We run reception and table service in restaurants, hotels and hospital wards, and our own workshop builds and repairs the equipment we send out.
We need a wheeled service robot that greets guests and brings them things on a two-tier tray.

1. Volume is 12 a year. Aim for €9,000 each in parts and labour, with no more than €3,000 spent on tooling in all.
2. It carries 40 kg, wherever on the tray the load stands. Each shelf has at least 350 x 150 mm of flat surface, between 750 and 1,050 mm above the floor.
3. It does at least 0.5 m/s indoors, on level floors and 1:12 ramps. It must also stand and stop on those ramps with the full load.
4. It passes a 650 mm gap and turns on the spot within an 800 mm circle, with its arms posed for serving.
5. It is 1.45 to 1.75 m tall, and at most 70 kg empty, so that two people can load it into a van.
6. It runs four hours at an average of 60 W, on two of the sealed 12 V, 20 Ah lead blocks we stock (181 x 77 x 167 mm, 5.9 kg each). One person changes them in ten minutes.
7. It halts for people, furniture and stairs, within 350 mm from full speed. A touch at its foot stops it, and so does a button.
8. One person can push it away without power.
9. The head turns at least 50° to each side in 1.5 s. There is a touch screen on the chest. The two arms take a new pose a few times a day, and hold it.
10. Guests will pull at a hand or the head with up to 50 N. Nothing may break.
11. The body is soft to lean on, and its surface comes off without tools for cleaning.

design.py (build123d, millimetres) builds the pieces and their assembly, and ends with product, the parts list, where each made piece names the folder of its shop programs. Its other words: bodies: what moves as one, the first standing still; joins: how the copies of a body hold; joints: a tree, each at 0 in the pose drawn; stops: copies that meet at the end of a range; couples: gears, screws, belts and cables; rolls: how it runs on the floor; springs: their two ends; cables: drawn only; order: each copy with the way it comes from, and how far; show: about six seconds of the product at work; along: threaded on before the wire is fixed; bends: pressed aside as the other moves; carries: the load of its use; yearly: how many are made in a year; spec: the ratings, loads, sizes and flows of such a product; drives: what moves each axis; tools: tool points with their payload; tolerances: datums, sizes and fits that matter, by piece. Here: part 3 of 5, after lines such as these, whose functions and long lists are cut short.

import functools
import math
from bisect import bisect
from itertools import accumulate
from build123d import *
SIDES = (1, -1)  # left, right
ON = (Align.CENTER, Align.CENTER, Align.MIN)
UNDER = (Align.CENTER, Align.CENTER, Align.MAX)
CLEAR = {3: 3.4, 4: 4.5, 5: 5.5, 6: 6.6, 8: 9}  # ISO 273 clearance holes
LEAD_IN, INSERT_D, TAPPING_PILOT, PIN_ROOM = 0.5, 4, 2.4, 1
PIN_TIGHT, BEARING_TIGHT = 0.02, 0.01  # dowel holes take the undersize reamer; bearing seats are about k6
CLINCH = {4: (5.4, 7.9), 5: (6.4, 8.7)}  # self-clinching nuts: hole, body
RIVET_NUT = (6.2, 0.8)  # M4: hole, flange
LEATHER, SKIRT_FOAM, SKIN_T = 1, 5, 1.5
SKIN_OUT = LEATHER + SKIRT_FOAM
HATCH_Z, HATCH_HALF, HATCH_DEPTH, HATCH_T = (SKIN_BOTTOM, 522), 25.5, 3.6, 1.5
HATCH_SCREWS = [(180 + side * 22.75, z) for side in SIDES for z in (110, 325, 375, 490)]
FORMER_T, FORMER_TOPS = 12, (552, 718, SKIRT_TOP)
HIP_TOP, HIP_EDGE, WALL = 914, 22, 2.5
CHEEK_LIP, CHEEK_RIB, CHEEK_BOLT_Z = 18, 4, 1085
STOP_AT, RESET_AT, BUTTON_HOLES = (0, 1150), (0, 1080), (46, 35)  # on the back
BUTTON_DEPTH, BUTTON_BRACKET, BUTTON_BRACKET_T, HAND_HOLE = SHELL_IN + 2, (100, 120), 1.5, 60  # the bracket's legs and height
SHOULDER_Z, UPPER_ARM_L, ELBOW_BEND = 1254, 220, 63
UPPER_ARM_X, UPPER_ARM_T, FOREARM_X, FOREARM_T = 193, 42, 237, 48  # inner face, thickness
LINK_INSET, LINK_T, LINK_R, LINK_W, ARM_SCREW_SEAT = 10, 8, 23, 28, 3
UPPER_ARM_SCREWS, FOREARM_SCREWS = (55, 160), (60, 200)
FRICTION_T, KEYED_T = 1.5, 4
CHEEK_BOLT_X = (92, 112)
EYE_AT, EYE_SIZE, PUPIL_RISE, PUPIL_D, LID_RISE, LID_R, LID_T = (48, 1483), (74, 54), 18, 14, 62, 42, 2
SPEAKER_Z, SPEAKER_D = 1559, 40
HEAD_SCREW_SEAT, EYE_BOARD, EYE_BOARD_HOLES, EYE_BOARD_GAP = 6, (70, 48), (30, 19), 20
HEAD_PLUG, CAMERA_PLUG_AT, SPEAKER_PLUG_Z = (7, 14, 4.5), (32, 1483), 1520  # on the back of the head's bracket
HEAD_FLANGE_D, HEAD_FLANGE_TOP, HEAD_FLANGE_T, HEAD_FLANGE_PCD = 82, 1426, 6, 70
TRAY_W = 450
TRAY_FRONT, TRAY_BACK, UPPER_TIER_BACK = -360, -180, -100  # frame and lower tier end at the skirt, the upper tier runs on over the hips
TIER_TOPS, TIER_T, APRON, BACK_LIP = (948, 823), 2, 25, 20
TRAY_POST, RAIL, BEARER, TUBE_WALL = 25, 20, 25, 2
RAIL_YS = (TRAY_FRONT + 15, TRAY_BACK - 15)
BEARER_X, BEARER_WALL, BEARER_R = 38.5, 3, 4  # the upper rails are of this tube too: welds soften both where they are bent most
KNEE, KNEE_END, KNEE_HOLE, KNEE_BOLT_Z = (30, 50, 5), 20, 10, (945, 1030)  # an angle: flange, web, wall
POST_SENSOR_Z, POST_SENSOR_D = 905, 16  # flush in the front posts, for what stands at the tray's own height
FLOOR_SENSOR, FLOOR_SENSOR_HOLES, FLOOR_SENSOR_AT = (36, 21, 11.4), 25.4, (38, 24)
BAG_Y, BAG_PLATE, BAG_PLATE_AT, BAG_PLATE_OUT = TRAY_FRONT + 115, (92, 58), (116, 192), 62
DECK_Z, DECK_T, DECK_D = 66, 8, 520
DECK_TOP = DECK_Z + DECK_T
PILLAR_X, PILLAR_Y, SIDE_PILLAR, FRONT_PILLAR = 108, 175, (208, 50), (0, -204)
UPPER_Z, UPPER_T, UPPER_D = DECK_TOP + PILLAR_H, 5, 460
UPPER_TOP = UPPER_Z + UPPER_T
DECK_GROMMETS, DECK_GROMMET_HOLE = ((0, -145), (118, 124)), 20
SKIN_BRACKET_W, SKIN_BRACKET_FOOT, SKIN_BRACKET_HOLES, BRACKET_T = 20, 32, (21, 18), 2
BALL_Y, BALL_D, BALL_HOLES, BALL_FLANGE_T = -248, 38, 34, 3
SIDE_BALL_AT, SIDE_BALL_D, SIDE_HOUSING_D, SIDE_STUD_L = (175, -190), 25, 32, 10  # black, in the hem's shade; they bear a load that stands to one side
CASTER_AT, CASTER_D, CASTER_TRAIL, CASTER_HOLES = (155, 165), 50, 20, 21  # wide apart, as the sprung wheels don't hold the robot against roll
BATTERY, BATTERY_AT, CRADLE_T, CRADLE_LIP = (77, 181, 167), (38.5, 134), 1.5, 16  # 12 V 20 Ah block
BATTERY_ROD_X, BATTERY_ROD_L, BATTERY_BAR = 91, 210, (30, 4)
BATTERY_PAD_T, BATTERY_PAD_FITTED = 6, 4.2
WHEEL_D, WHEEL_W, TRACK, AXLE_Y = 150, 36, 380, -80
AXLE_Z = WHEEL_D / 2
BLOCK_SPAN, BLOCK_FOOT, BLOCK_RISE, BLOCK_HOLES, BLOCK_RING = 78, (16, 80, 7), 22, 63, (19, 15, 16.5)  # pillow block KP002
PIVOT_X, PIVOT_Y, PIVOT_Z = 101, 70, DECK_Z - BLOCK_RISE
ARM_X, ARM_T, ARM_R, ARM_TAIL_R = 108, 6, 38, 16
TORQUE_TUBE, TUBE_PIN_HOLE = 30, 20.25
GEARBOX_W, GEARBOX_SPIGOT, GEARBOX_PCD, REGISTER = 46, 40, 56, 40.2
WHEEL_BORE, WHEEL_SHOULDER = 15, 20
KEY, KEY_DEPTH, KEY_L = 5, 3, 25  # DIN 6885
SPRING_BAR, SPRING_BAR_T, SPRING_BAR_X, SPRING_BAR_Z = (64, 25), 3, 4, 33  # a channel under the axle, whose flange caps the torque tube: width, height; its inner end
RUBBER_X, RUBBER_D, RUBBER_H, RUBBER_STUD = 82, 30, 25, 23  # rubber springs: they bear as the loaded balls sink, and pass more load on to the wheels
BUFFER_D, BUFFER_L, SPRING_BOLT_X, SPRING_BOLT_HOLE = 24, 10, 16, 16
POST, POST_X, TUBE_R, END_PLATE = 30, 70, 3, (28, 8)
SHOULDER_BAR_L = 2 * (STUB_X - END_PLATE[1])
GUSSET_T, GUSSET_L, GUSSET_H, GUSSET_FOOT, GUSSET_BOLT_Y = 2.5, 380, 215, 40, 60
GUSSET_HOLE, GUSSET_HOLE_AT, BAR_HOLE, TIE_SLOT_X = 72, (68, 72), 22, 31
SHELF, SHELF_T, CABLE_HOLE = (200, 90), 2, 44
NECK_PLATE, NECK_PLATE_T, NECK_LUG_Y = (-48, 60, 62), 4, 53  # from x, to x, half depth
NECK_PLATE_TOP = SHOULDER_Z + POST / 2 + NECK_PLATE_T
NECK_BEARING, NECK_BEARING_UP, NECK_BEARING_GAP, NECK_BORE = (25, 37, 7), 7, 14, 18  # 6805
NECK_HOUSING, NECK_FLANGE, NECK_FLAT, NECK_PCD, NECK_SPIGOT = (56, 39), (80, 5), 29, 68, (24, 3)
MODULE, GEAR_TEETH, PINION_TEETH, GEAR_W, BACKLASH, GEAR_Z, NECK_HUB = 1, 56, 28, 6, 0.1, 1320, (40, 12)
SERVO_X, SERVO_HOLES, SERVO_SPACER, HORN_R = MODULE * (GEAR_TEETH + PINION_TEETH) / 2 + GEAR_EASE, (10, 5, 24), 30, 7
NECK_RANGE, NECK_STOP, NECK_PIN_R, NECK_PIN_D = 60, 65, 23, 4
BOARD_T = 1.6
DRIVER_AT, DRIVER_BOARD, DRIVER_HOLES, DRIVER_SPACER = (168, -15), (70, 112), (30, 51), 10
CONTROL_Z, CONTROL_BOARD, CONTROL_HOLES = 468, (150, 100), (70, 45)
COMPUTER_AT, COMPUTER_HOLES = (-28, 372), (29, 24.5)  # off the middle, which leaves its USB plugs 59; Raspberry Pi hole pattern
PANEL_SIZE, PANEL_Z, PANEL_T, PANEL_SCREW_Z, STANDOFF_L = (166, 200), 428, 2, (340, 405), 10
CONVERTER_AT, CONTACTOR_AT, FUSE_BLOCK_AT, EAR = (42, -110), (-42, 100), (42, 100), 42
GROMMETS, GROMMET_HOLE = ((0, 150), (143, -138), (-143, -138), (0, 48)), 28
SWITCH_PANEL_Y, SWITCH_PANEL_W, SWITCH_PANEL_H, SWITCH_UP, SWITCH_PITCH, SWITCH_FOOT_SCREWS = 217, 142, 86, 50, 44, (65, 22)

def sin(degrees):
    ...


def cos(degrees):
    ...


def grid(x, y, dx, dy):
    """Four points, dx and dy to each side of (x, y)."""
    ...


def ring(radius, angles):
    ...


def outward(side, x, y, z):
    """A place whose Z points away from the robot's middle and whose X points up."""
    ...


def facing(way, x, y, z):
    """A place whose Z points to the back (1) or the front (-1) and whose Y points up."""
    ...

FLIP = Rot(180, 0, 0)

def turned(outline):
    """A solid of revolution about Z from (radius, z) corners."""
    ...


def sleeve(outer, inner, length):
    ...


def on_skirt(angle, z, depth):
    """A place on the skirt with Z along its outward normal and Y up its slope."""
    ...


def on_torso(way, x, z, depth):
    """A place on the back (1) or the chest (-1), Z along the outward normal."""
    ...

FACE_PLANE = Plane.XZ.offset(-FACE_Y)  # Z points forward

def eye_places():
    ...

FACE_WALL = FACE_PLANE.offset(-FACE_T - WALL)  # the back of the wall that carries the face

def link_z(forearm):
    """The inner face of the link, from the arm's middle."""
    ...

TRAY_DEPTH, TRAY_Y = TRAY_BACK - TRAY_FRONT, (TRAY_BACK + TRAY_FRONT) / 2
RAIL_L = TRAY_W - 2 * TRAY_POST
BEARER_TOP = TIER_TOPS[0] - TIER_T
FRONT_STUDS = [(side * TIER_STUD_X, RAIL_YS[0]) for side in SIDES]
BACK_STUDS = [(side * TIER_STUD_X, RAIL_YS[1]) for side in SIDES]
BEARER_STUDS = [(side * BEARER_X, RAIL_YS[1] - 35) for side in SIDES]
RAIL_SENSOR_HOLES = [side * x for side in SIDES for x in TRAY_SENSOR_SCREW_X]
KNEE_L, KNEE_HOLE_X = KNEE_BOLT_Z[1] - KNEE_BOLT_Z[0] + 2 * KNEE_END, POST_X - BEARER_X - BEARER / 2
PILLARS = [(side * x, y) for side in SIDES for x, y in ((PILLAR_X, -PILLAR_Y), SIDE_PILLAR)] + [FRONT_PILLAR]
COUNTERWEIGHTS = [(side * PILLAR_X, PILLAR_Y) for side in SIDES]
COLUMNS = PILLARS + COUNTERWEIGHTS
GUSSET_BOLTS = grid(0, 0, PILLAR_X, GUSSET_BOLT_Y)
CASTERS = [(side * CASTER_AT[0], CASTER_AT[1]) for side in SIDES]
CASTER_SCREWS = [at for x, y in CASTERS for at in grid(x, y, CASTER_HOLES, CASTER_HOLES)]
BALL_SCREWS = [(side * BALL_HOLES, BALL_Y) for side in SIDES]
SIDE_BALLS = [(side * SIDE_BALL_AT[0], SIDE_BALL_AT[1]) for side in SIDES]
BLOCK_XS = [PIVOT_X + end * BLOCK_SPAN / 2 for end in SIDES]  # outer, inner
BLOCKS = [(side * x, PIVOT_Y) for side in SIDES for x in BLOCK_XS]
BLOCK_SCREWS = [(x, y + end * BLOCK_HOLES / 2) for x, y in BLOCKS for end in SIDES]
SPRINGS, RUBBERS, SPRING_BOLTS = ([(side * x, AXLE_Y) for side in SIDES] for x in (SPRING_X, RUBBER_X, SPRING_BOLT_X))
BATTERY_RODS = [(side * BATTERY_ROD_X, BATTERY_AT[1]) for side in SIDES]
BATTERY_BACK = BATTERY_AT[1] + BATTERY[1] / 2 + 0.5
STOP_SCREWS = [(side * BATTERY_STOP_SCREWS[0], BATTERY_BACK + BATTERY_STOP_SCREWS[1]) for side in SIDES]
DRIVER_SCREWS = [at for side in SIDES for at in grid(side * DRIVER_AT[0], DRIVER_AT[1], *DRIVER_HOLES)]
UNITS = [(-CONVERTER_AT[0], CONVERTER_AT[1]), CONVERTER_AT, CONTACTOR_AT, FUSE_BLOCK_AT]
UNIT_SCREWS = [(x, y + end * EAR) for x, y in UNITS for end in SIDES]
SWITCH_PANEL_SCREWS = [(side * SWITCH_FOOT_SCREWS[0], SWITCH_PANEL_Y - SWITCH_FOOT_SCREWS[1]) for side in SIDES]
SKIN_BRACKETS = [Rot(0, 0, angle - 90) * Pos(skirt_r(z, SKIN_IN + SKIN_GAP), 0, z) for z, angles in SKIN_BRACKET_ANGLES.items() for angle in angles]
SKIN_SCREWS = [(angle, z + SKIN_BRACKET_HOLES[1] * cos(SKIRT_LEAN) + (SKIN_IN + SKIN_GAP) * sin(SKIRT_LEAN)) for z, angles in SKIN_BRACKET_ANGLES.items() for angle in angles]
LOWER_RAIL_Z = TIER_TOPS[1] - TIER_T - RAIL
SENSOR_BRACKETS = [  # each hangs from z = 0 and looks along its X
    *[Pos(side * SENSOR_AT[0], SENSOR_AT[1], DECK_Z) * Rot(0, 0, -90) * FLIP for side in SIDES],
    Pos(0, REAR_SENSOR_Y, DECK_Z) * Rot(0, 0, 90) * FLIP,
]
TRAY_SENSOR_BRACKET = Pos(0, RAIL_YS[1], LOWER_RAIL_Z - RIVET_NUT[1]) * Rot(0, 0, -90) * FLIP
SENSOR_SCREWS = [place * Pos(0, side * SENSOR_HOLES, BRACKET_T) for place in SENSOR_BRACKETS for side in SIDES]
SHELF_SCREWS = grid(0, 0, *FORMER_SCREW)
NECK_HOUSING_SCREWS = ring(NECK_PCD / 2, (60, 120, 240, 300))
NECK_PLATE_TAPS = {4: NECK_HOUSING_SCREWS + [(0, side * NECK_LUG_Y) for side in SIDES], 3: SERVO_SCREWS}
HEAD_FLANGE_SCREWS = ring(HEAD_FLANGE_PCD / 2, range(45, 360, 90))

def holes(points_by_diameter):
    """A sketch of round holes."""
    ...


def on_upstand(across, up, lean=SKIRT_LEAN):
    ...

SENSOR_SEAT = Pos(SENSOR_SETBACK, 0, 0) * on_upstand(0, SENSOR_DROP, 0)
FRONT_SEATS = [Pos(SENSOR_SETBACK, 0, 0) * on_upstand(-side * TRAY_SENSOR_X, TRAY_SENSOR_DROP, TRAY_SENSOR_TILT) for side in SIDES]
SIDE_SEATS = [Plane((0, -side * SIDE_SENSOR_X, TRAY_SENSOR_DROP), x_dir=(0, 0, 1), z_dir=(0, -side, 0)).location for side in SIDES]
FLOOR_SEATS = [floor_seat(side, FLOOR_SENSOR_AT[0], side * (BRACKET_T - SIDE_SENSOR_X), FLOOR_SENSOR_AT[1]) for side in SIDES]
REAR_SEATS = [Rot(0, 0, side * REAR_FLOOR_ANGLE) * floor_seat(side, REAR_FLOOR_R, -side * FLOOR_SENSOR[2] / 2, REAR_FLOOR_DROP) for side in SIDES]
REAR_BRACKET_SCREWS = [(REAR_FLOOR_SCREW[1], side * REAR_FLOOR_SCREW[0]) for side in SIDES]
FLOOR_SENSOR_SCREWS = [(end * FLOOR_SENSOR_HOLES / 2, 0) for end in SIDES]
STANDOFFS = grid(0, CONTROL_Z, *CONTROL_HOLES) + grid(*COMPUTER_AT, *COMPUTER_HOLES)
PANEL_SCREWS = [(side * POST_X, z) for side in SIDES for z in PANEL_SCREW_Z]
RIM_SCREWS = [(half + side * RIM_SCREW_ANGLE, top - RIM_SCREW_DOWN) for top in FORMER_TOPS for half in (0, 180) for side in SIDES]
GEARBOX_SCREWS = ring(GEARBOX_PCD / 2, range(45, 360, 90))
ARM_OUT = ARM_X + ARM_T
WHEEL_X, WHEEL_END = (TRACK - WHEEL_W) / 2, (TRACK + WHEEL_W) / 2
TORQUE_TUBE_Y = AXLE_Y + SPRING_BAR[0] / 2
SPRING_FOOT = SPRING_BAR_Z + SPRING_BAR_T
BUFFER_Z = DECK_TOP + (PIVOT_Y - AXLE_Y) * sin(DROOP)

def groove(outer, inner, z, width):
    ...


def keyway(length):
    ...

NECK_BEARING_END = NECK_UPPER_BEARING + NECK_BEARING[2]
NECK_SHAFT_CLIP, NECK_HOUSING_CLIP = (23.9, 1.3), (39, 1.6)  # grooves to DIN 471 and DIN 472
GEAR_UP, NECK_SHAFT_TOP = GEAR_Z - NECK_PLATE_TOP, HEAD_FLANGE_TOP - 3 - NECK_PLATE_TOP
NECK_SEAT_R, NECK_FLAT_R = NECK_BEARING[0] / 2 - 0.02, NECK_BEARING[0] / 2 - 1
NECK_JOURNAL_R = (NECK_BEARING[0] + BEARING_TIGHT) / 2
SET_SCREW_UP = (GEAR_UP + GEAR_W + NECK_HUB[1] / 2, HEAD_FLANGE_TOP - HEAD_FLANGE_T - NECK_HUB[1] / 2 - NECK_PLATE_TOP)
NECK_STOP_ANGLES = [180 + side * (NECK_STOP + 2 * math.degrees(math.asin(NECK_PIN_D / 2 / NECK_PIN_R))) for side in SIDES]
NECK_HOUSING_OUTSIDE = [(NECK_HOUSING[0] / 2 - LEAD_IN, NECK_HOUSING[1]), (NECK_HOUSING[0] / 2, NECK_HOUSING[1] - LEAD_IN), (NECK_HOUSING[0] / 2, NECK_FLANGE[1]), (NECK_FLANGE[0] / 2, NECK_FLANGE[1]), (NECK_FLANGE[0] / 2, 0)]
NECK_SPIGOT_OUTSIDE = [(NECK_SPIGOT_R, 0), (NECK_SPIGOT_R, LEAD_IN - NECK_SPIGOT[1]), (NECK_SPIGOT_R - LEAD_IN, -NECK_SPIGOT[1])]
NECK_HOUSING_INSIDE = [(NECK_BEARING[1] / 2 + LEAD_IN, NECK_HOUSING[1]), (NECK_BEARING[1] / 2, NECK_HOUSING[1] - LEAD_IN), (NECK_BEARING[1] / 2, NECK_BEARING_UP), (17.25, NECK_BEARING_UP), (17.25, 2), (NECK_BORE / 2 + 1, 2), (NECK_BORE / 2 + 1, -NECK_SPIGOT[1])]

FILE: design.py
NECK_SHAFT_OUTSIDE = [(NECK_SEAT_R - LEAD_IN, NECK_SHAFT_TOP), (NECK_SEAT_R, NECK_SHAFT_TOP - LEAD_IN), (NECK_SEAT_R, GEAR_UP), (14, GEAR_UP), (14, NECK_BEARING_END), (NECK_JOURNAL_R, NECK_BEARING_END), (NECK_JOURNAL_R, 3 + LEAD_IN), (NECK_JOURNAL_R - LEAD_IN, 3)]
NECK_SPACER = (NECK_BEARING[1] - 0.2, 33, NECK_BEARING_GAP)  # between the outer rings
GEAR_OUTSIDE = [(NECK_HUB[0] / 2 - LEAD_IN, GEAR_W + NECK_HUB[1]), (NECK_HUB[0] / 2, GEAR_W + NECK_HUB[1] - LEAD_IN), (NECK_HUB[0] / 2, GEAR_W), (MODULE * (GEAR_TEETH / 2 + 1), GEAR_W), (MODULE * (GEAR_TEETH / 2 + 1), 0)]
GEAR_INSIDE = [(NECK_BEARING[0] / 2 + LEAD_IN, GEAR_W + NECK_HUB[1]), (NECK_BEARING[0] / 2, GEAR_W + NECK_HUB[1] - LEAD_IN), (NECK_BEARING[0] / 2, 0)]
HEAD_FLANGE_OUTSIDE = [(NECK_HUB[0] / 2 - LEAD_IN, HEAD_FLANGE_T + NECK_HUB[1]), (NECK_HUB[0] / 2, HEAD_FLANGE_T + NECK_HUB[1] - LEAD_IN), (NECK_HUB[0] / 2, HEAD_FLANGE_T), (HEAD_FLANGE_D / 2, HEAD_FLANGE_T), (HEAD_FLANGE_D / 2, 0)]
HEAD_FLANGE_INSIDE = [(NECK_BEARING[0] / 2 + LEAD_IN, HEAD_FLANGE_T + NECK_HUB[1]), (NECK_BEARING[0] / 2, HEAD_FLANGE_T + NECK_HUB[1] - LEAD_IN), (NECK_BEARING[0] / 2, 3), (NECK_BORE / 2, 3), (NECK_BORE / 2, 0)]
HORN_SCREWS, PINION_BORE = ring(HORN_R, range(0, 360, 90)), 6


def make_neck_housing():
    """Seats two 6805 bearings in one bore, and carries the two stop pins; its spigot centres it in the neck plate."""
    with BuildPart() as housing:
        add(turned(NECK_HOUSING_OUTSIDE + NECK_SPIGOT_OUTSIDE + NECK_HOUSING_INSIDE[::-1]))
        add(groove(NECK_HOUSING_CLIP[0], NECK_BEARING[1] - 2, NECK_BEARING_END, NECK_HOUSING_CLIP[1]), mode=Mode.SUBTRACT)
        with Locations((NECK_FLAT, 0, 0)):
            Box(20, NECK_FLANGE[0], NECK_FLANGE[1], align=(Align.MIN, Align.CENTER, Align.MIN), mode=Mode.SUBTRACT)
        with Locations(*NECK_HOUSING_SCREWS):
            Cylinder(CLEAR[4] / 2, NECK_FLANGE[1], align=ON, mode=Mode.SUBTRACT)
        with Locations(*[(x, y, NECK_HOUSING[1]) for x, y in ring(NECK_PIN_R, NECK_STOP_ANGLES)]):
            Cylinder((NECK_PIN_D - PIN_TIGHT) / 2, GEAR_W + PIN_ROOM, align=UNDER, mode=Mode.SUBTRACT)
    return housing.part


def make_neck_shaft():
    """Hollow, for the head's cables; two flats take the set screws."""
    with BuildPart() as shaft:
        add(turned(NECK_SHAFT_OUTSIDE + [(NECK_BORE / 2, 3), (NECK_BORE / 2, NECK_SHAFT_TOP)]), rotation=(0, 0, 180))
        add(groove(30, NECK_SHAFT_CLIP[0], NECK_BEARING_UP - NECK_SHAFT_CLIP[1], NECK_SHAFT_CLIP[1]), mode=Mode.SUBTRACT)
        with Locations(*[(-NECK_FLAT_R, 0, z) for z in SET_SCREW_UP]):
            Box(4, 20, 8, align=(Align.MAX, Align.CENTER, Align.CENTER), mode=Mode.SUBTRACT)
    return shaft.part


def make_neck_spacer():
    return sleeve(*NECK_SPACER)


def gear_outline(teeth):
    """Involute teeth at 20 degrees, one of them on +X."""
    pitch_r = MODULE * teeth / 2
    base_r, root_r, tip_r = pitch_r * cos(20), pitch_r - 1.25 * MODULE, pitch_r + MODULE
    involute = lambda r: math.degrees(math.tan(a := math.acos(min(base_r / r, 1))) - a)
    half = lambda r: math.degrees((math.pi * MODULE / 2 - BACKLASH) / 2 / pitch_r) + involute(pitch_r) - involute(r)
    with BuildSketch() as wheel:
        with BuildLine():
            for k in range(teeth):
                at = lambda r, side, tooth=k: ring(r, [360 * tooth / teeth + side * half(r)])[0]
                ThreePointArc(at(root_r, -1), at(pitch_r, -1), at(tip_r, -1))
                RadiusArc(at(tip_r, -1), at(tip_r, 1), -tip_r)
                ThreePointArc(at(tip_r, 1), at(pitch_r, 1), at(root_r, 1))
                RadiusArc(at(root_r, 1), at(root_r, -1, k + 1), -root_r)
        make_face()
    return wheel.sketch


def set_screw_hole():
    return Pos(-NECK_HUB[0] / 2, 0, GEAR_W + NECK_HUB[1] / 2) * Rot(0, -90, 0)


def make_neck_gear():
    teeth = gear_outline(GEAR_TEETH)
    with BuildPart() as gear:
        extrude(teeth, amount=GEAR_W)
        add(turned([*GEAR_OUTSIDE[:3], (0, GEAR_W), (0, GEAR_OUTSIDE[0][1])]))
        add(turned([*GEAR_INSIDE, (0, 0), (0, GEAR_INSIDE[0][1])]), mode=Mode.SUBTRACT)
        with Locations((-NECK_PIN_R, 0, 0)):
            Cylinder((NECK_PIN_D - PIN_TIGHT) / 2, GEAR_W, align=ON, mode=Mode.SUBTRACT)
        with Locations(set_screw_hole()):
            Cylinder(2.5, 20, mode=Mode.SUBTRACT)  # M5
    return gear.part


def make_neck_pinion():
    teeth, drilled = gear_outline(PINION_TEETH), holes({CLEAR[3]: HORN_SCREWS, PINION_BORE: [(0, 0)]})
    with BuildPart() as pinion:
        with BuildSketch():
            add(teeth)
            add(drilled, mode=Mode.SUBTRACT)
        extrude(amount=GEAR_W)
    return pinion.part

def make_head_flange():
    """Lies hub down in the robot."""
    with BuildPart() as flange:
        add(turned(HEAD_FLANGE_OUTSIDE + HEAD_FLANGE_INSIDE[::-1]))
        with Locations(*HEAD_FLANGE_SCREWS):
            Cylinder(2, HEAD_FLANGE_T, align=ON, mode=Mode.SUBTRACT)
        with Locations(set_screw_hole()):
            Cylinder(2.5, 20, mode=Mode.SUBTRACT)  # M5
    return flange.part


# ---------------------------------------------------------------- circuit boards


def board(size, holes_at):
    with BuildPart() as laminate:
        with BuildSketch():
            RectangleRounded(*size, 3)
            with Locations(*grid(0, 0, *holes_at)):
                Circle(1.6, mode=Mode.SUBTRACT)
        extrude(amount=BOARD_T)
    return laminate.part


def make_control_board():
    return board(CONTROL_BOARD, CONTROL_HOLES)


def make_motor_driver_board():
    return board(DRIVER_BOARD, DRIVER_HOLES)


def make_eye_board():
    return board(EYE_BOARD, EYE_BOARD_HOLES)


# ---------------------------------------------------------------- standard parts

CAP_HEAD = {3: (5.5, 3, 2.5), 4: (7, 4, 3), 5: (8.5, 5, 4), 6: (10, 6, 5), 8: (13, 8, 6)}  # across, high, key
BUTTON_HEAD = {2.5: (5, 2.1, 1.5), 2.9: (5.5, 2.4, 2), 3: (5.7, 1.65, 2), 4: (7.6, 2.2, 2.5), 5: (9.5, 2.75, 3), 6: (10.5, 3.3, 4)}
NUT = {4: (7, 3.2, 5), 6: (10, 5.2, 7), 8: (13, 6.8, 9.2), 10: (16, 8.4, 11.4)}  # across flats, high, high with its nylon ring


def screw(d, length, button=False):
    across, high, key = (BUTTON_HEAD if button else CAP_HEAD)[d]
    crown = [(across / 2, 0.2 * high), (0.42 * across, 0.65 * high), (0.27 * across, high)] if button else [(across / 2, high)]
    with BuildPart() as part:
        add(turned([(0, -length), (d / 2, -length), (d / 2, 0), (across / 2, 0), *crown, (0, high)]))
        with BuildSketch(Plane.XY.offset(high)):
            RegularPolygon(key / 2, 6, major_radius=False)
        extrude(amount=-high / 2, mode=Mode.SUBTRACT)
    return part.part


def hexagon(flats, bore, high):
    with BuildPart() as part:
        with BuildSketch():
            RegularPolygon(flats / 2, 6, major_radius=False)
            if bore:
                Circle(bore / 2, mode=Mode.SUBTRACT)
        extrude(amount=high)
    return part.part


def rod(d, z0, z1):
    return turned([(0, z0), (d / 2, z0), (d / 2, z1), (0, z1)])


def nut(d, locking=False):
    flats, high, locked = NUT[d]
    with BuildPart() as part:
        add(hexagon(flats, d, high))
        if locking:
            add(groove(0.9 * flats, d, high, locked - high))
    return part.part


def flange_nut():
    """M4, with a nylon ring."""
    body = nut(4, locking=True)
    with BuildPart() as part:
        add([sleeve(10, 4, 1), Pos(0, 0, 1) * body])
    return part.part


def hex_bolt(d, length):
    with BuildPart() as part:
        add([hexagon(NUT[d][0], 0, 5.3), rod(d, -length, 0)])
    return part.part


def insert():
    return turned([(1.5, 0), (INSERT_D / 2, 0), (INSERT_D / 2, -5), (1.5, -5)])


def hex_spacer(length):
    """M3, male below and female above."""
    with BuildPart() as part:
        add([hexagon(5.5, 0, length), rod(3, -4, 0)])
        add(rod(3, length - 7, length), mode=Mode.SUBTRACT)
    return part.part


def rivet_nut():
    r, flange = RIVET_NUT[0] / 2, RIVET_NUT[1]
    return turned([(2, flange), (4.5, flange), (4.5, 0), (r, 0), (r, -9), (2, -9)])


def clinch_nut(d):
    shank, body_r = (size / 2 for size in CLINCH[d])
    return turned([(d / 2, 2), (body_r, 2), (body_r, 0), (shank, 0), (shank, -0.9), (d / 2, -0.9)])


def open_ring(outer, inner, thickness, gap):
    with BuildPart() as part:
        add(sleeve(outer, inner, thickness))
        Box(outer, gap, 3 * thickness, align=(Align.MAX, Align.CENTER, Align.CENTER), mode=Mode.SUBTRACT)
    return part.part


def parallel_key(length):
    outline = keyway(length)
    with BuildPart() as part:
        extrude(outline, amount=KEY)
    return part.part


def grommet(hole, panel):
    """z = 0 is the panel's face on the side of the barb."""
    inner, neck, rim = hole / 2 - 3, hole / 2, hole / 2 + 2
    return turned([(inner, -2), (neck - 0.5, -2), (neck + 0.8, 0), (neck, 0), (neck, panel), (rim, panel), (rim, panel + 2), (inner, panel + 2)])


# ---------------------------------------------------------------- bought units

MOTOR_Z = (45, 157, 187, 205)  # above the axle: gearbox flange, brake, encoder, top
CROWN_WHEEL = (50, 14)
GEARBOX_HOLES = [(side, y, z) for side in SIDES for y, z in GEARBOX_SCREWS]
SHAFT_END, KEY_PLACE = WHEEL_END - LEAD_IN, Plane((WHEEL_BORE / 2 - KEY_DEPTH, 0, TRACK / 2), x_dir=(0, 0, 1), z_dir=(1, 0, 0))
BRAKE_EAR = (22, 43, 20)  # where a Bowden cable's sheath ends


def make_gearbox():
    """Hypoid and spur gears, 40:1, with a register and four M6 holes on each side; its origin lies on the axle."""
    with BuildPart() as case:
        with BuildSketch(Plane.YZ):
            with Locations((0, 5)):
                RectangleRounded(2 * ARM_R, 80, 12)
        extrude(amount=GEARBOX_W / 2, both=True)
        Cylinder(GEARBOX_SPIGOT / 2 - 0.02, GEARBOX_W + 6, rotation=(0, 90, 0))
        Cylinder(WHEEL_SHOULDER / 2 + 0.05, GEARBOX_W + 6, rotation=(0, 90, 0), mode=Mode.SUBTRACT)
        Cylinder(CROWN_WHEEL[0] / 2 + 0.5, CROWN_WHEEL[1] + 0.1, rotation=(0, 90, 0), mode=Mode.SUBTRACT)
        with Locations(*[outward(side, GEARBOX_W / 2, y, z) for side, y, z in GEARBOX_HOLES]):
            Cylinder(3, 14, align=UNDER, mode=Mode.SUBTRACT)
    return case.part


def make_gearbox_shaft():
    """Carries the wheel; along Z from the robot's middle plane."""
    slot = keyway(KEY_L)
    with BuildPart() as shaft:
        add([rod(WHEEL_SHOULDER, ARM_OUT - 2, WHEEL_X), rod(WHEEL_BORE - 0.02, WHEEL_X, SHAFT_END)])
        chamfer(shaft.edges().sort_by(Axis.Z)[-1], LEAD_IN)
        with Locations((0, 0, ARM_OUT + GEARBOX_W / 2)):
            Cylinder(CROWN_WHEEL[0] / 2, CROWN_WHEEL[1])
        extrude(KEY_PLACE * slot, amount=KEY, mode=Mode.SUBTRACT)
        add(rod(6, SHAFT_END - 14, SHAFT_END), mode=Mode.SUBTRACT)
    return shaft.part


def make_wheel_motor():
    length = MOTOR_Z[1] - MOTOR_Z[0]
    with BuildPart() as motor:
        add(turned([(0, 0), (33, 0), (33, 8), (31, 8), (31, length - 22), (32, length - 22), (32, length), (0, length)]))
        with Locations((0, -30, length - 12)):
            Box(22, 14, 16)
    return motor.part


def make_wheel_brake():
    """Its release lever swings sideways, between two ears for a Bowden cable."""
    length, (ear_x, ear_y, ear_z) = MOTOR_Z[2] - MOTOR_Z[1], BRAKE_EAR
    with BuildPart() as brake:
        add(turned([(0, 0), (29, 0), (29, 6), (24, 6), (24, 9), (29, 9), (29, length), (0, length)]))
        with Locations((0, 28, ear_z)):
            Box(8, 20, 3, align=(Align.CENTER, Align.MIN, Align.CENTER))
        with Locations((0, ear_y + 5, ear_z - 6)):
            Box(2 * ear_x, 32, 2, align=(Align.CENTER, Align.MAX, Align.MIN))
        with Locations(*[(side * (ear_x - 1), ear_y, ear_z) for side in SIDES]):
            Box(2, 10, 12)
    return brake.part


def make_wheel_encoder():
    with BuildPart() as encoder:
        Cylinder(22, MOTOR_Z[3] - MOTOR_Z[2], align=ON)
        with Locations((0, -22, 9)):
            Box(14, 10, 8)
    return encoder.part


def keyed_bore(d, z0, z1):
    with BuildPart() as bore:
        add(rod(d, z0, z1))
        with Locations((0, 0, z0)):
            Box(d / 2 + KEY - KEY_DEPTH + 0.3, KEY + 0.02, z1 - z0, align=(Align.MIN, Align.CENTER, Align.MIN))
    return bore.part


def make_wheel_hub():
    half, rim = WHEEL_W / 2, WHEEL_D / 2 - 14
    with BuildPart() as hub:
        add(turned([(0, -half), (17, -half), (19, -4), (rim - 7, -4), (rim - 5, -half), (rim, -half), (rim, half), (rim - 5, half), (rim - 7, 4), (19, 4), (17, half), (0, half)]))
        add(keyed_bore(WHEEL_BORE, -half, half), mode=Mode.SUBTRACT)
        with PolarLocations(37, 6):
            Cylinder(10, WHEEL_W, mode=Mode.SUBTRACT)
    return hub.part


def tread(d, bore, width, edge):
    with BuildPart() as tyre:
        Cylinder(d / 2, width)
        fillet(tyre.edges().filter_by(GeomType.CIRCLE), edge)
        Cylinder(bore / 2, width, mode=Mode.SUBTRACT)
    return tyre.part


def make_tyre():
    return tread(WHEEL_D, WHEEL_D - 28, WHEEL_W, 7)


BLOCK_BALLS = (24, 6)


def make_pivot_block():
    """Pillow block, its foot on z = 0 and its bore along X."""
    bore = Pos(0, 0, BLOCK_RISE) * Rot(0, 90, 0)
    with BuildPart() as block:
        with BuildSketch():
            SlotOverall(BLOCK_FOOT[1], BLOCK_FOOT[0], rotation=90)
            with GridLocations(0, BLOCK_HOLES, 1, 2):
                Circle(3.5, mode=Mode.SUBTRACT)
        extrude(amount=BLOCK_FOOT[2])
        Box(BLOCK_FOOT[0] - 2, 2 * BLOCK_RISE - 2, BLOCK_RISE, align=ON)
        with Locations(bore):
            Cylinder(BLOCK_RISE - 1, BLOCK_FOOT[0] - 2)
            Cylinder(BLOCK_RING[0] / 2 + 0.05, BLOCK_FOOT[0], mode=Mode.SUBTRACT)
            Cylinder(BLOCK_BALLS[0] / 2 + 0.05, BLOCK_BALLS[1] + 0.1, mode=Mode.SUBTRACT)
    return block.part


def make_pivot_bearing():
    """The pillow block's inner ring, with its balls."""
    with BuildPart() as inner:
        Cylinder(BLOCK_RING[0] / 2, BLOCK_RING[2])
        Cylinder(BLOCK_BALLS[0] / 2, BLOCK_BALLS[1])
        Cylinder(BLOCK_RING[1] / 2, BLOCK_RING[2], mode=Mode.SUBTRACT)
    return inner.part


def make_rubber_spring():
    """Hangs from z = 0 by its stud."""
    with BuildPart() as buffer:
        add([rod(RUBBER_D, -RUBBER_H, 0), rod(8, 0, RUBBER_STUD)])
    return buffer.part


def make_caster_plate():
    """z = 0 lies on the deck."""
    with BuildPart() as plate:
        with BuildSketch():
            RectangleRounded(2 * CASTER_HOLES + 14, 2 * CASTER_HOLES + 14, 5)
            with Locations(*grid(0, 0, CASTER_HOLES, CASTER_HOLES)):
                Circle(CLEAR[5] / 2, mode=Mode.SUBTRACT)
        extrude(amount=-2.5)
        add([rod(38, -7, -2.5), rod(10, -11, -7), rod(16, -13, -11)])
    return plate.part


def make_caster_fork():
    axle = (CASTER_TRAIL, CASTER_D / 2 - DECK_Z)
    with BuildPart() as fork:
        add(groove(38, 10.1, -10.9, 3.8))
        with BuildSketch(Plane.YZ.offset(11.5), Plane.YZ.offset(-14)):
            Polygon((-12, -9), (12, -9), (axle[0] + 7, axle[1] + 4), (axle[0] - 6, axle[1] - 5), align=None)
            with Locations(axle):
                Circle(8)
        extrude(amount=2.5)
        with Locations((0, *axle)):
            Cylinder(3, 31, rotation=(0, 90, 0))
    return fork.part


def make_caster_wheel():
    return tread(CASTER_D, 6.1, 22.6, 5)


def make_ball_housing():
    with BuildPart() as housing:
        add(turned([(0, 15), (21, 15), (25, 24), (25, DECK_Z), (0, DECK_Z)]))
        with BuildSketch(Plane.XY.offset(DECK_Z)):
            SlotCenterToCenter(2 * BALL_HOLES, 20)
            with GridLocations(2 * BALL_HOLES, 0, 2, 1):
                Circle(CLEAR[5] / 2, mode=Mode.SUBTRACT)
        extrude(amount=-BALL_FLANGE_T)
        with Locations((0, 0, BALL_D / 2)):
            Sphere(BALL_D / 2 + 0.05, mode=Mode.SUBTRACT)
    return housing.part


def ball(d):
    with BuildPart() as part:
        Sphere(d / 2)
    return part.part


def make_side_ball_housing():
    """Its stud screws into the deck, up to the shoulder; two flats take the spanner."""
    r = SIDE_HOUSING_D / 2
    with BuildPart() as housing:
        add([turned([(0, 10), (r - 2, 10), (r, 15), (r, DECK_Z), (0, DECK_Z)]), rod(8, DECK_Z, DECK_Z + SIDE_STUD_L)])
        with Locations(*[(0, side * (r + 2.5), DECK_Z - 20) for side in SIDES]):
            Box(2 * r, 10, 12, mode=Mode.SUBTRACT)
        with Locations((0, 0, SIDE_BALL_D / 2)):
            Sphere(SIDE_BALL_D / 2 + 0.05, mode=Mode.SUBTRACT)
    return housing.part


BATTERY_POLES, POLE, POLE_THREAD = [(side * 22, 76) for side in SIDES], (12, 5), 8  # they face the hatch
CONNECTOR, CONNECTOR_SEAT = (68, 22, 20), 9


def make_battery():
    with BuildPart() as battery:
        Box(*BATTERY, align=ON)
        fillet(battery.edges().filter_by(Axis.Z), 4)
        with Locations(*[(x, y, BATTERY[2] + POLE[1]) for x, y in BATTERY_POLES]):
            Cylinder(POLE[0] / 2, POLE[1], align=UNDER)
            Cylinder(2.5, POLE_THREAD, align=UNDER, mode=Mode.SUBTRACT)
    return battery.part


def make_battery_connector():
    """Covers both poles of a block, and holds its fuse and keyed socket; z = 0 is the block's top."""
    with BuildPart() as connector:
        with BuildSketch():
            with Locations((0, BATTERY_POLES[0][1])):
                RectangleRounded(*CONNECTOR[:2], 4)
        extrude(amount=CONNECTOR[2])
        with Locations(*BATTERY_POLES):
            Cylinder(POLE[0] / 2 + 0.2, POLE[1], align=ON, mode=Mode.SUBTRACT)
        with Locations(*[(x, y, CONNECTOR[2]) for x, y in BATTERY_POLES]):
            CounterBoreHole(CLEAR[5] / 2, 5, CONNECTOR[2] - CONNECTOR_SEAT)
    return connector.part


def eared(width, length, high):
    """A housing with a screw ear at each end."""
    with BuildPart() as unit:
        with BuildSketch():
            RectangleRounded(width, length, 3)
        extrude(amount=high)
        with BuildSketch():
            RectangleRounded(18, 2 * EAR + 14, 5)
            with Locations((0, EAR), (0, -EAR)):
                Circle(CLEAR[4] / 2, mode=Mode.SUBTRACT)
        extrude(amount=3)
    return unit.part


CONVERTER_H, CONTACTOR_H, FUSE_BLOCK_H = 24, 46, 18


def make_converter():
    with BuildPart() as converter:
        add(eared(58, 70, CONVERTER_H))
        with Locations((0, 0, CONVERTER_H)):
            with GridLocations(7, 0, 7, 1):
                Box(4, 80, 7, align=UNDER, mode=Mode.SUBTRACT)
    return converter.part


def make_contactor():
    with BuildPart() as contactor:
        add(eared(44, 66, CONTACTOR_H))
        with Locations((0, 18, CONTACTOR_H), (0, -18, CONTACTOR_H)):
            Cylinder(5, 8, align=ON)
    return contactor.part


def make_fuse_block():
    with BuildPart() as block:
        add(eared(52, 70, FUSE_BLOCK_H))
        with Locations((0, -4, FUSE_BLOCK_H)):
            with GridLocations(0, 10, 1, 5):
                Box(19, 5, 12, align=ON)
        with Locations((15, 27, FUSE_BLOCK_H), (-15, 27, FUSE_BLOCK_H)):
            Cylinder(4, 8, align=ON)
    return block.part


def make_computer():
    """Single-board computer with its sink and ports; its origin lies amid the four holes."""
    with BuildPart() as computer:
        with BuildSketch():
            with Locations((10, 0)):
                RectangleRounded(85, 56, 3)
            with Locations(*grid(0, 0, *COMPUTER_HOLES)):
                Circle(1.35, mode=Mode.SUBTRACT)
        extrude(amount=BOARD_T)
        for x, y, size in ((45, -19, (18, 14, 16)), (45, -1, (18, 14, 16)), (43.5, 18, (21, 16, 13.5)), (-3, 2, (20, 20, 9)), (0, 24.5, (50, 5, 8.5)), (-21, -25, (9, 7, 3.2)), (-6, -25, (7, 7, 3.2)), (21, -21, (7, 14, 6))):
            with Locations((x, y, BOARD_T)):
                Box(*size, align=ON)
    return computer.part


BUSH_LENGTH, BLOCK_DEPTH = 14, 34


def panel_part(front):
    """A part for a 22 mm panel hole; front: (radius, z) of what stands before the panel."""
    return turned([(0, -BUSH_LENGTH), (11, -BUSH_LENGTH), (11, 0), *front])


def make_stop_button():
    return panel_part([(19, 0), (19, 5), (11, 5), (11, 18), (20, 18), (20, 23), (16, 28), (8, 30), (0, 30.5)])


def make_reset_button():
    return panel_part([(14.5, 0), (14.5, 9), (11, 10), (11, 8), (0, 8)])


def make_main_switch():
    with BuildPart() as switch:
        add(panel_part([(18, 0), (18, 8), (0, 8)]))
        Box(32, 8, 20, align=ON)
    return switch.part


RELEASE_DEPTH = 32


def make_brake_release():
    """Pulled and turned, it holds both brakes off."""
    with BuildPart() as knob:
        add([panel_part([(14, 0), (14, 4), (4, 4), (4, 14), (14, 17), (14, 24), (0, 24)]), rod(18, -RELEASE_DEPTH, -BUSH_LENGTH)])
    return knob.part


def make_charge_socket():
    """Female, as its contacts are live."""
    with BuildPart() as socket:
        add([panel_part([(14, 0), (14, 3), (9.5, 3), (9.5, -10), (8, -10), (8, 2), (0, 2)]), rod(18, -26, -BUSH_LENGTH)])
        with PolarLocations(4, 3):
            Cylinder(1.2, 20, mode=Mode.SUBTRACT)
    return socket.part


def make_contact_block():
    """Screws onto a button's or switch's bush from behind the panel, z = 0."""
    with BuildPart() as block:
        Box(30, 36, BLOCK_DEPTH, align=UNDER)
        Cylinder(11, BUSH_LENGTH, align=UNDER, mode=Mode.SUBTRACT)
    return block.part


SENSOR_L = (-33, 12)


def make_range_sensor():
    return turned([(0, SENSOR_L[0]), (9, SENSOR_L[0]), (9, SENSOR_L[1]), (7, SENSOR_L[1]), (7, SENSOR_L[1] - 1), (0, SENSOR_L[1] - 1)])


POST_SENSOR_L = TRAY_POST + 4


def make_post_sensor():
    """Goes into its post from behind, up to its collar; z = 0 is its face."""
    r = POST_SENSOR_D / 2
    return turned([(0, -POST_SENSOR_L), (r + 1, -POST_SENSOR_L), (r + 1, -TRAY_POST), (r - 0.1, -TRAY_POST), (r - 0.1, -LEAD_IN), (r - 0.1 - LEAD_IN, 0), (0, 0)])


def make_floor_sensor():
    """Lies on z = 0 and looks along its Y."""
    long, wide, thick = FLOOR_SENSOR
    with BuildPart() as sensor:
        with BuildSketch():
            RectangleRounded(long, wide, 2)
            with Locations(*FLOOR_SENSOR_SCREWS):
                Circle(1.5, mode=Mode.SUBTRACT)
        extrude(amount=thick)
        with Locations((0, wide / 2, thick / 2)):
            Box(long - 12, 1, thick - 3, mode=Mode.SUBTRACT)
    return sensor.part


SERVO_TOP = GEAR_UP - 7


def make_neck_servo():
    """z = 0 on the neck plate, its output on the Z axis."""
    with BuildPart() as servo:
        with Locations((0, SERVO_HOLES[0], 2)):
            Box(20, 40, SERVO_TOP - 2, align=ON)
        with BuildSketch(Plane.XY.offset(SERVO_SPACER)):
            with Locations((0, SERVO_HOLES[0])):
                RectangleRounded(20, 56, 2)
            with Locations(*grid(0, *SERVO_HOLES)):
                Circle(CLEAR[3] / 2, mode=Mode.SUBTRACT)
        extrude(amount=2.5)
        add(rod(6.1, SERVO_TOP - 6, SERVO_TOP), mode=Mode.SUBTRACT)
    return servo.part


def make_servo_horn():
    with BuildPart() as horn:
        add([rod(6, SERVO_TOP - 5.9, SERVO_TOP + 0.5), rod(20, SERVO_TOP + 0.5, GEAR_UP), rod(PINION_BORE - 0.05, GEAR_UP, GEAR_UP + 2)])
        with Locations(*[(x, y, GEAR_UP) for x, y in HORN_SCREWS]):
            Cylinder(1.5, 6, align=UNDER, mode=Mode.SUBTRACT)
    return horn.part


CAMERA_L = 16


def make_eye_camera():
    return turned([(0, -CAMERA_L), (PUPIL_D / 2, -CAMERA_L), (PUPIL_D / 2, 1), (4, 1), (4, 0), (0, 0.8)])


def make_head_plug():
    """Plug and socket, mated, with the latch on top; it lies on z = 0, and its leads run along Y."""
    with BuildPart() as plug:
        Box(*HEAD_PLUG, align=ON)
        with Locations((0, 0, HEAD_PLUG[2])):
            Box(3, 6, 1, align=ON)
    return plug.part


def make_speaker():
    r = SPEAKER_D / 2
    return turned([(0, -4), (6, -4), (r - 3, 0), (r, 0), (r, -3), (11, -9), (11, -17), (0, -17)])


# ---------------------------------------------------------------- where the copies stand (left before right)

HERE = Pos(0, 0, 0)
up = lambda points, z: [Pos(x, y, z) for x, y in points]
down = lambda points, z: [Pos(x, y, z) * FLIP for x, y in points]
lifted = lambda places, z: [place * Pos(0, 0, z) for place in places]
flipped = lambda places, z=0: [place * Pos(0, 0, z) * FLIP for place in places]
spread = lambda places, points, z: [place * Pos(x, y, z) for place in places for x, y in points]
lying = lambda length, y, z: Plane((-length / 2, y, z), x_dir=(0, 1, 0), z_dir=(1, 0, 0)).location  # a tube across the robot, its +Y face up

AXLES = [outward(side, 0, AXLE_Y, AXLE_Z) for side in SIDES]
PIVOTS = [outward(side, 0, PIVOT_Y, PIVOT_Z) for side in SIDES]
GEARBOXES = [Pos(side * (ARM_OUT + GEARBOX_W / 2), AXLE_Y, AXLE_Z) for side in SIDES]
BATTERIES = [Pos(side * BATTERY_AT[0], BATTERY_AT[1], DECK_TOP + CRADLE_T) for side in SIDES]
BATTERY_BAR_Z = DECK_TOP + CRADLE_T + BATTERY[2] + BATTERY_PAD_FITTED
SENSORS = [place * SENSOR_SEAT for place in SENSOR_BRACKETS] + [TRAY_SENSOR_BRACKET * seat for seat in FRONT_SEATS + SIDE_SEATS]
REAR_SENSOR_BRACKET = Pos(0, 0, FORMER_TOPS[0] - FORMER_T) * Rot(0, 0, 90) * FLIP
FLOOR_SENSORS = [TRAY_SENSOR_BRACKET * seat for seat in FLOOR_SEATS] + [REAR_SENSOR_BRACKET * seat for seat in REAR_SEATS]
TRAY_SENSOR_SCREWS = spread([TRAY_SENSOR_BRACKET], [(0, y) for y in RAIL_SENSOR_HOLES], BRACKET_T)
SWITCH_PANEL = Pos(0, SWITCH_PANEL_Y, UPPER_TOP) * Rot(0, 0, 90)
CHARGE_SOCKET, BRAKE_RELEASE, MAIN_SWITCH = (SWITCH_PANEL * on_upstand(k * SWITCH_PITCH, SWITCH_UP) for k in (1, 0, -1))
STOP_BUTTON, RESET_BUTTON = (on_torso(1, *at, BUTTON_DEPTH) for at in (STOP_AT, RESET_AT))
PANEL = facing(1, 0, POST / 2 + RIVET_NUT[1], 0)
CONTROL, COMPUTER = (PANEL * Pos(*at, STANDOFF_L) for at in ((0, CONTROL_Z), COMPUTER_AT))
DRIVERS = [Pos(side * DRIVER_AT[0], DRIVER_AT[1], UPPER_TOP + DRIVER_SPACER) for side in SIDES]
FRONT_AND_BACK = LEFT_AND_RIGHT = [HERE, Rot(0, 0, 180)]
SHELVES = [Pos(0, 0, top - FORMER_T - SHELF_T) for top in FORMER_TOPS]
FORMER_WASHERS = [place for z in (*FORMER_TOPS[:2], HIP_TOP) for place in up(SHELF_SCREWS, z)]
NECK = Pos(0, 0, NECK_PLATE_TOP)
SERVO = NECK * Pos(SERVO_X, 0, 0)
PINION = SERVO * Pos(0, 0, GEAR_UP) * Rot(0, 0, 180 / PINION_TEETH)
FACE = FACE_PLANE.location
EYES = [FACE * Pos(x, z, 0) for x, z in eye_places()]
EYE_BOARDS = [FACE_WALL.location * Pos(x, z, -EYE_BOARD_GAP - BOARD_T) for x, z in eye_places()]
ELBOW_Z = SHOULDER_Z - UPPER_ARM_L
UPPER_ARMS = [Plane((side * (UPPER_ARM_X + UPPER_ARM_T / 2), 0, SHOULDER_Z), x_dir=(0, 0, -1), z_dir=(side, 0, 0)).location for side in SIDES]
FOREARMS = [Plane((side * (FOREARM_X + FOREARM_T / 2), 0, ELBOW_Z), x_dir=(0, -sin(ELBOW_BEND), -cos(ELBOW_BEND)), z_dir=(side, 0, 0)).location for side in SIDES]
HUBS = [outward(side, x + LINK_INSET - FRICTION_T, 0, z) for x, z in ((UPPER_ARM_X, SHOULDER_Z), (FOREARM_X, ELBOW_Z)) for side in SIDES]  # shoulders, then elbows
PRESSED = 2 * FRICTION_T + LINK_T
links = lambda arms, z: [arms[0] * Pos(0, 0, z), arms[1] * Pos(0, 0, z + LINK_T) * FLIP]
arm_bosses = lambda z: [*spread(UPPER_ARMS, [(x, 0) for x in UPPER_ARM_SCREWS], link_z(False) + z), *spread(FOREARMS, [(x, 0) for x in FOREARM_SCREWS], link_z(True) + z)]
TRAY_CORNERS = grid(0, TRAY_Y, (TRAY_W - TRAY_POST) / 2, (TRAY_DEPTH - TRAY_POST) / 2)
BACK_CORNERS, FRONT_CORNERS = TRAY_CORNERS[::2], TRAY_CORNERS[1::2]
TIER_STUDS = down(FRONT_STUDS + BEARER_STUDS, TIER_TOPS[0]) + down(FRONT_STUDS + BACK_STUDS, TIER_TOPS[1])
KNEE_BOLTS = [facing(1, side * POST_X, POST / 2, z) for side in SIDES for z in KNEE_BOLT_Z]
CHEEK_BOLTS = [facing(1, side * x, POST / 2 + 0.1 + CHEEK_RIB, z) for side in SIDES for x, z in ((POST_X, CHEEK_BOLT_Z), *[(x, SHOULDER_Z) for x in CHEEK_BOLT_X])]
CHEEK_NUTS = flipped(CHEEK_BOLTS, -POST - 2 * CHEEK_RIB - 0.2)
BAG = Pos(0, BAG_Y, TIER_TOPS[0])

AT = {
    "Base deck": [Pos(0, 0, DECK_Z)],
    "Ball caster housing": [Pos(0, BALL_Y, 0)],
    "Caster ball": [Pos(0, BALL_Y, BALL_D / 2)],
    "Side caster housing, thread lock": up(SIDE_BALLS, 0),
    "Side caster ball": up(SIDE_BALLS, SIDE_BALL_D / 2),
    "Caster plate": up(CASTERS, DECK_Z),
    "Caster fork": up(CASTERS, DECK_Z),
    "Caster wheel": [Pos(x, y + CASTER_TRAIL, CASTER_D / 2) * Rot(0, 90, 0) for x, y in CASTERS],
    "Caster screw, thread lock": down(CASTER_SCREWS, DECK_Z - 2.5) + down(BALL_SCREWS, DECK_Z - BALL_FLANGE_T),
    "Deck grommet": up(DECK_GROMMETS, DECK_Z),
    "Swing arm": [Plane((side * (ARM_X + ARM_T / 2) - ARM_T / 2, AXLE_Y, AXLE_Z), x_dir=(0, 1, 0), z_dir=(1, 0, 0)).location for side in SIDES],
    "Torque tube": [facing(1, side * (ARM_X - TORQUE_TUBE / 2), TORQUE_TUBE_Y, PIVOT_Z) for side in SIDES],
    "Pivot pin": lifted(PIVOTS, PIVOT_X),
    "Spring bar": [Pos(0, AXLE_Y, SPRING_BAR_Z) * turn for turn in LEFT_AND_RIGHT],
    "Gearbox": GEARBOXES,
    "Wheel motor": lifted(GEARBOXES, MOTOR_Z[0]),
    "Wheel brake": lifted(GEARBOXES, MOTOR_Z[1]),
    "Wheel encoder": lifted(GEARBOXES, MOTOR_Z[2]),
    "Gearbox shaft": AXLES,
    "Gearbox screw, thread lock": flipped(spread(AXLES, GEARBOX_SCREWS, ARM_X)),
    "Wheel key": [place * KEY_PLACE.location for place in AXLES],
    "Wheel hub": lifted(AXLES, TRACK / 2),
    "Tyre": lifted(AXLES, TRACK / 2),
    "Wheel washer": lifted(AXLES, WHEEL_END),
    "Wheel screw, thread lock": lifted(AXLES, WHEEL_END + 2),
    "Pivot block": down(BLOCKS, DECK_Z),
    "Pivot bearing": [place * Pos(0, 0, x) for place in PIVOTS for x in BLOCK_XS],
    "Block screw, thread lock": down(BLOCK_SCREWS, DECK_Z - BLOCK_FOOT[2]),
    "Spring seat": up(SPRINGS, SPRING_FOOT) + down(SPRINGS, DECK_Z),
    "Seat screw, thread lock": down(SPRINGS, SPRING_BAR_Z) + up(SPRINGS, DECK_TOP),
    "Wheel spring": up(SPRINGS, SPRING_FOOT),
    "Rubber spring": up(RUBBERS, SPRING_FOOT + RUBBER_H),
    "Rubber spring nut": up(RUBBERS, DECK_TOP),
    "Spring bolt": down(SPRING_BOLTS, SPRING_BAR_Z),
    "Spring bolt nut": up(SPRING_BOLTS, SPRING_FOOT),
    "Rubber buffer": up(SPRING_BOLTS, BUFFER_Z),
    "Spring washer": up(SPRING_BOLTS, BUFFER_Z + BUFFER_L),
    "Spring nut": up(SPRING_BOLTS, BUFFER_Z + BUFFER_L + 2),
    "Battery cradle": [Pos(0, BATTERY_AT[1], DECK_TOP)],
    "Battery rod": up(BATTERY_RODS, DECK_Z - 8 + BATTERY_ROD_L),
    "Battery rod nut": up(BATTERY_RODS, DECK_TOP + CRADLE_T) + down(BATTERY_RODS, DECK_Z) + down(BATTERY_RODS, BATTERY_BAR_Z) + up(BATTERY_RODS, BATTERY_BAR_Z + BATTERY_BAR[1]),
    "Battery": BATTERIES,
    "Battery connector": lifted(BATTERIES, BATTERY[2]),
    "Battery connector screw": spread(BATTERIES, BATTERY_POLES, BATTERY[2] + CONNECTOR_SEAT),
    "Battery pad": [Pos(0, BATTERY_AT[1], BATTERY_BAR_Z - BATTERY_PAD_T)],
    "Battery bar": [Pos(0, BATTERY_AT[1], BATTERY_BAR_Z)],
    "Battery stop": [Pos(0, BATTERY_BACK, DECK_TOP) * Rot(0, 0, -90)],
    "Battery stop screw": up(STOP_SCREWS, DECK_TOP + BRACKET_T),

    "Pillar": up(PILLARS, DECK_TOP),
    "Counterweight": up(COUNTERWEIGHTS, DECK_TOP),
    "Pillar screw, thread lock": down(COLUMNS, DECK_Z) + [Pos(x, y, UPPER_TOP + GUSSET_T * (abs(x) == PILLAR_X)) for x, y in COLUMNS],
    "Upper deck": [Pos(0, 0, UPPER_Z)],
    "Grommet": up(GROMMETS, UPPER_Z),
    "Skin bracket": SKIN_BRACKETS,
    "Bracket nut": flipped([place * on_upstand(0, SKIN_BRACKET_HOLES[1]) for place in SKIN_BRACKETS], -BRACKET_T),
    "Skin bracket screw": spread(SKIN_BRACKETS, [(-SKIN_BRACKET_HOLES[0], 0)], BRACKET_T),
    "Sensor bracket": SENSOR_BRACKETS,
    "Sensor bracket screw": SENSOR_SCREWS,
    "Tray sensor bracket": [TRAY_SENSOR_BRACKET],
    "Tray sensor screw": TRAY_SENSOR_SCREWS,
    "Rear sensor bracket": [REAR_SENSOR_BRACKET],
    "Rear sensor screw": spread([REAR_SENSOR_BRACKET], REAR_BRACKET_SCREWS, BRACKET_T),
    "Floor sensor": FLOOR_SENSORS,
    "Floor sensor screw": flipped(spread(FLOOR_SENSORS, FLOOR_SENSOR_SCREWS, -BRACKET_T)),
    "Range sensor": SENSORS,
    "Sensor nut": SENSORS + flipped(SENSORS, -BRACKET_T),
    "Mast post": [Pos(side * POST_X, 0, UPPER_TOP) for side in SIDES],
    "Post sleeve": [facing(1, side * POST_X, -POST / 2, z) for side in SIDES for z in (*KNEE_BOLT_Z, CHEEK_BOLT_Z)],
    "Mast gusset": [turn * Pos(POST_X + POST / 2, 0, UPPER_TOP) for turn in LEFT_AND_RIGHT],
    "Former shelf": SHELVES,
    "Shoulder bar": [lying(SHOULDER_BAR_L, 0, SHOULDER_Z)],
    "Bar end plate": [outward(side, SHOULDER_BAR_L / 2, 0, SHOULDER_Z) for side in SIDES],
    "Neck plate": [Pos(0, 0, NECK_PLATE_TOP - NECK_PLATE_T)],
    "Button bracket": [on_torso(1, 0, (STOP_AT[1] + RESET_AT[1]) / 2, BUTTON_DEPTH) * FLIP],
    "Shelf grommet": SHELVES,
    "Gusset grommet": [turn * outward(1, POST_X + POST / 2, end * GUSSET_HOLE_AT[0], UPPER_TOP + GUSSET_HOLE_AT[1]) for turn in LEFT_AND_RIGHT for end in SIDES],
    "Bar grommet": down([(0, 0)], SHOULDER_Z - POST / 2 + TUBE_WALL),
    "Shelf nut": flipped(spread(SHELVES, SHELF_SCREWS, 0)),
    "Mast screw": up(GUSSET_BOLTS, UPPER_TOP + GUSSET_T),
    "Mast nut": down(GUSSET_BOLTS, UPPER_Z),
    "Electronics panel": [PANEL],
    "Panel screw": spread([PANEL], PANEL_SCREWS, PANEL_T),
    "Control standoff": spread([PANEL], STANDOFFS[:4], 0),
    "Computer standoff": spread([PANEL], STANDOFFS[4:], 0),
    "Control board": [CONTROL],
    "Computer": [COMPUTER],
    "Computer screw": spread([COMPUTER], grid(0, 0, *COMPUTER_HOLES), BOARD_T),
    "Driver spacer": up(DRIVER_SCREWS, UPPER_TOP),
    "Motor driver board": DRIVERS,
    "Board screw": spread([CONTROL], grid(0, 0, *CONTROL_HOLES), BOARD_T) + spread(DRIVERS, grid(0, 0, *DRIVER_HOLES), BOARD_T),
    "Converter 12 V": up(UNITS[:1], UPPER_TOP),
    "Converter 5 V": up(UNITS[1:2], UPPER_TOP),
    "Contactor": up(UNITS[2:3], UPPER_TOP),
    "Fuse block": up(UNITS[3:], UPPER_TOP),
    "Switch panel": [SWITCH_PANEL],
    "Unit screw": up(UNIT_SCREWS, UPPER_TOP + 3) + up(SWITCH_PANEL_SCREWS, UPPER_TOP + BRACKET_T),
    "Brake release": [BRAKE_RELEASE],
    "Main switch": [MAIN_SWITCH],
    "Main switch block": lifted([MAIN_SWITCH * Rot(0, 0, 90)], -BRACKET_T),
    "Charge socket": [CHARGE_SOCKET],
    "Panel nut": flipped([BRAKE_RELEASE, CHARGE_SOCKET], -BRACKET_T),
    "Low former": lifted(FRONT_AND_BACK, FORMER_TOPS[0] - FORMER_T),
    "Middle former": lifted(FRONT_AND_BACK, FORMER_TOPS[1] - FORMER_T),
    "Top former": lifted(FRONT_AND_BACK, FORMER_TOPS[2] - FORMER_T),
    "Former washer": FORMER_WASHERS,
    "Former screw": lifted(FORMER_WASHERS[:8], 1),
    "Skirt skin": [HERE],
    "Wave washer": [on_skirt(angle, z, SKIN_OUT - 0.05) for angle, z in SKIN_SCREWS] + spread([NECK], NECK_PLATE_TAPS[4][4:], 4),
    "Skin screw": [on_skirt(angle, z, SKIN_OUT - 0.55) for angle, z in SKIN_SCREWS],
    "Rim screw": [on_skirt(angle, z, SKIN_OUT - 0.05) for angle, z in RIM_SCREWS],
    "Rivet nut": [on_skirt(angle, z, SKIN_OUT - 0.05) for angle, z in HATCH_SCREWS] + spread([PANEL], PANEL_SCREWS, -RIVET_NUT[1]) + lifted(TRAY_SENSOR_SCREWS, -BRACKET_T - RIVET_NUT[1]),
    "Skirt padding": [HERE],
    "Contact strip": [HERE],
    "Hem pad": [HERE],
    "Hem": [HERE],
    "Hem piping": [HERE],
    "Bottom panel": [HERE],
    "Lower band": [HERE],
    "Middle panel": [HERE],
    "Upper band": [HERE],
    "Top panel": [HERE],
    "Zip": [on_skirt(180, HATCH_Z[1] + 4, LEATHER)],
    "Name plate": [HERE],
    "Battery hatch": [HERE],
    "Hatch strip": [HERE],
    "Service hatch": [HERE],
    "Hatch screw": [on_skirt(angle, z, HATCH_DEPTH - 0.05) for angle, z in HATCH_SCREWS],
    "Hip cover": FRONT_AND_BACK,
    "Hip screw": lifted(FORMER_WASHERS[8:], 1),
    "Tray post": up(BACK_CORNERS, TIER_TOPS[1] - APRON),
    "Sensor post": up(FRONT_CORNERS, TIER_TOPS[1] - APRON),
    "Post sensor": [facing(-1, x, TRAY_FRONT, POST_SENSOR_Z) for x, _ in FRONT_CORNERS],
    "Post cap": up(BACK_CORNERS + FRONT_CORNERS, TIER_TOPS[1] - APRON),
    "Tray rail": [lying(RAIL_L, RAIL_YS[0], LOWER_RAIL_Z + RAIL / 2)],
    "Upper rail": [lying(RAIL_L, y, z - BEARER / 2) for y, z in ((RAIL_YS[0], BEARER_TOP), (TRAY_BACK - TRAY_POST / 2, BEARER_TOP - BEARER))],
    "Sensor rail": [lying(RAIL_L, RAIL_YS[1], LOWER_RAIL_Z + RAIL / 2)],
    "Tray bearer": [facing(-1, side * BEARER_X, -POST / 2, BEARER_TOP - BEARER / 2) for side in SIDES],
    "Knee plate": [Pos(POST_X - KNEE_HOLE_X, -POST / 2, KNEE_BOLT_Z[1] + KNEE_END) * FLIP, Pos(KNEE_HOLE_X - POST_X, -POST / 2, KNEE_BOLT_Z[0] - KNEE_END) * Rot(0, 0, 180)],
    "Knee bolt": KNEE_BOLTS,
    "Knee washer": flipped(KNEE_BOLTS, -POST - KNEE[2]),
    "Knee nut": flipped(KNEE_BOLTS, -POST - KNEE[2] - 1.6),
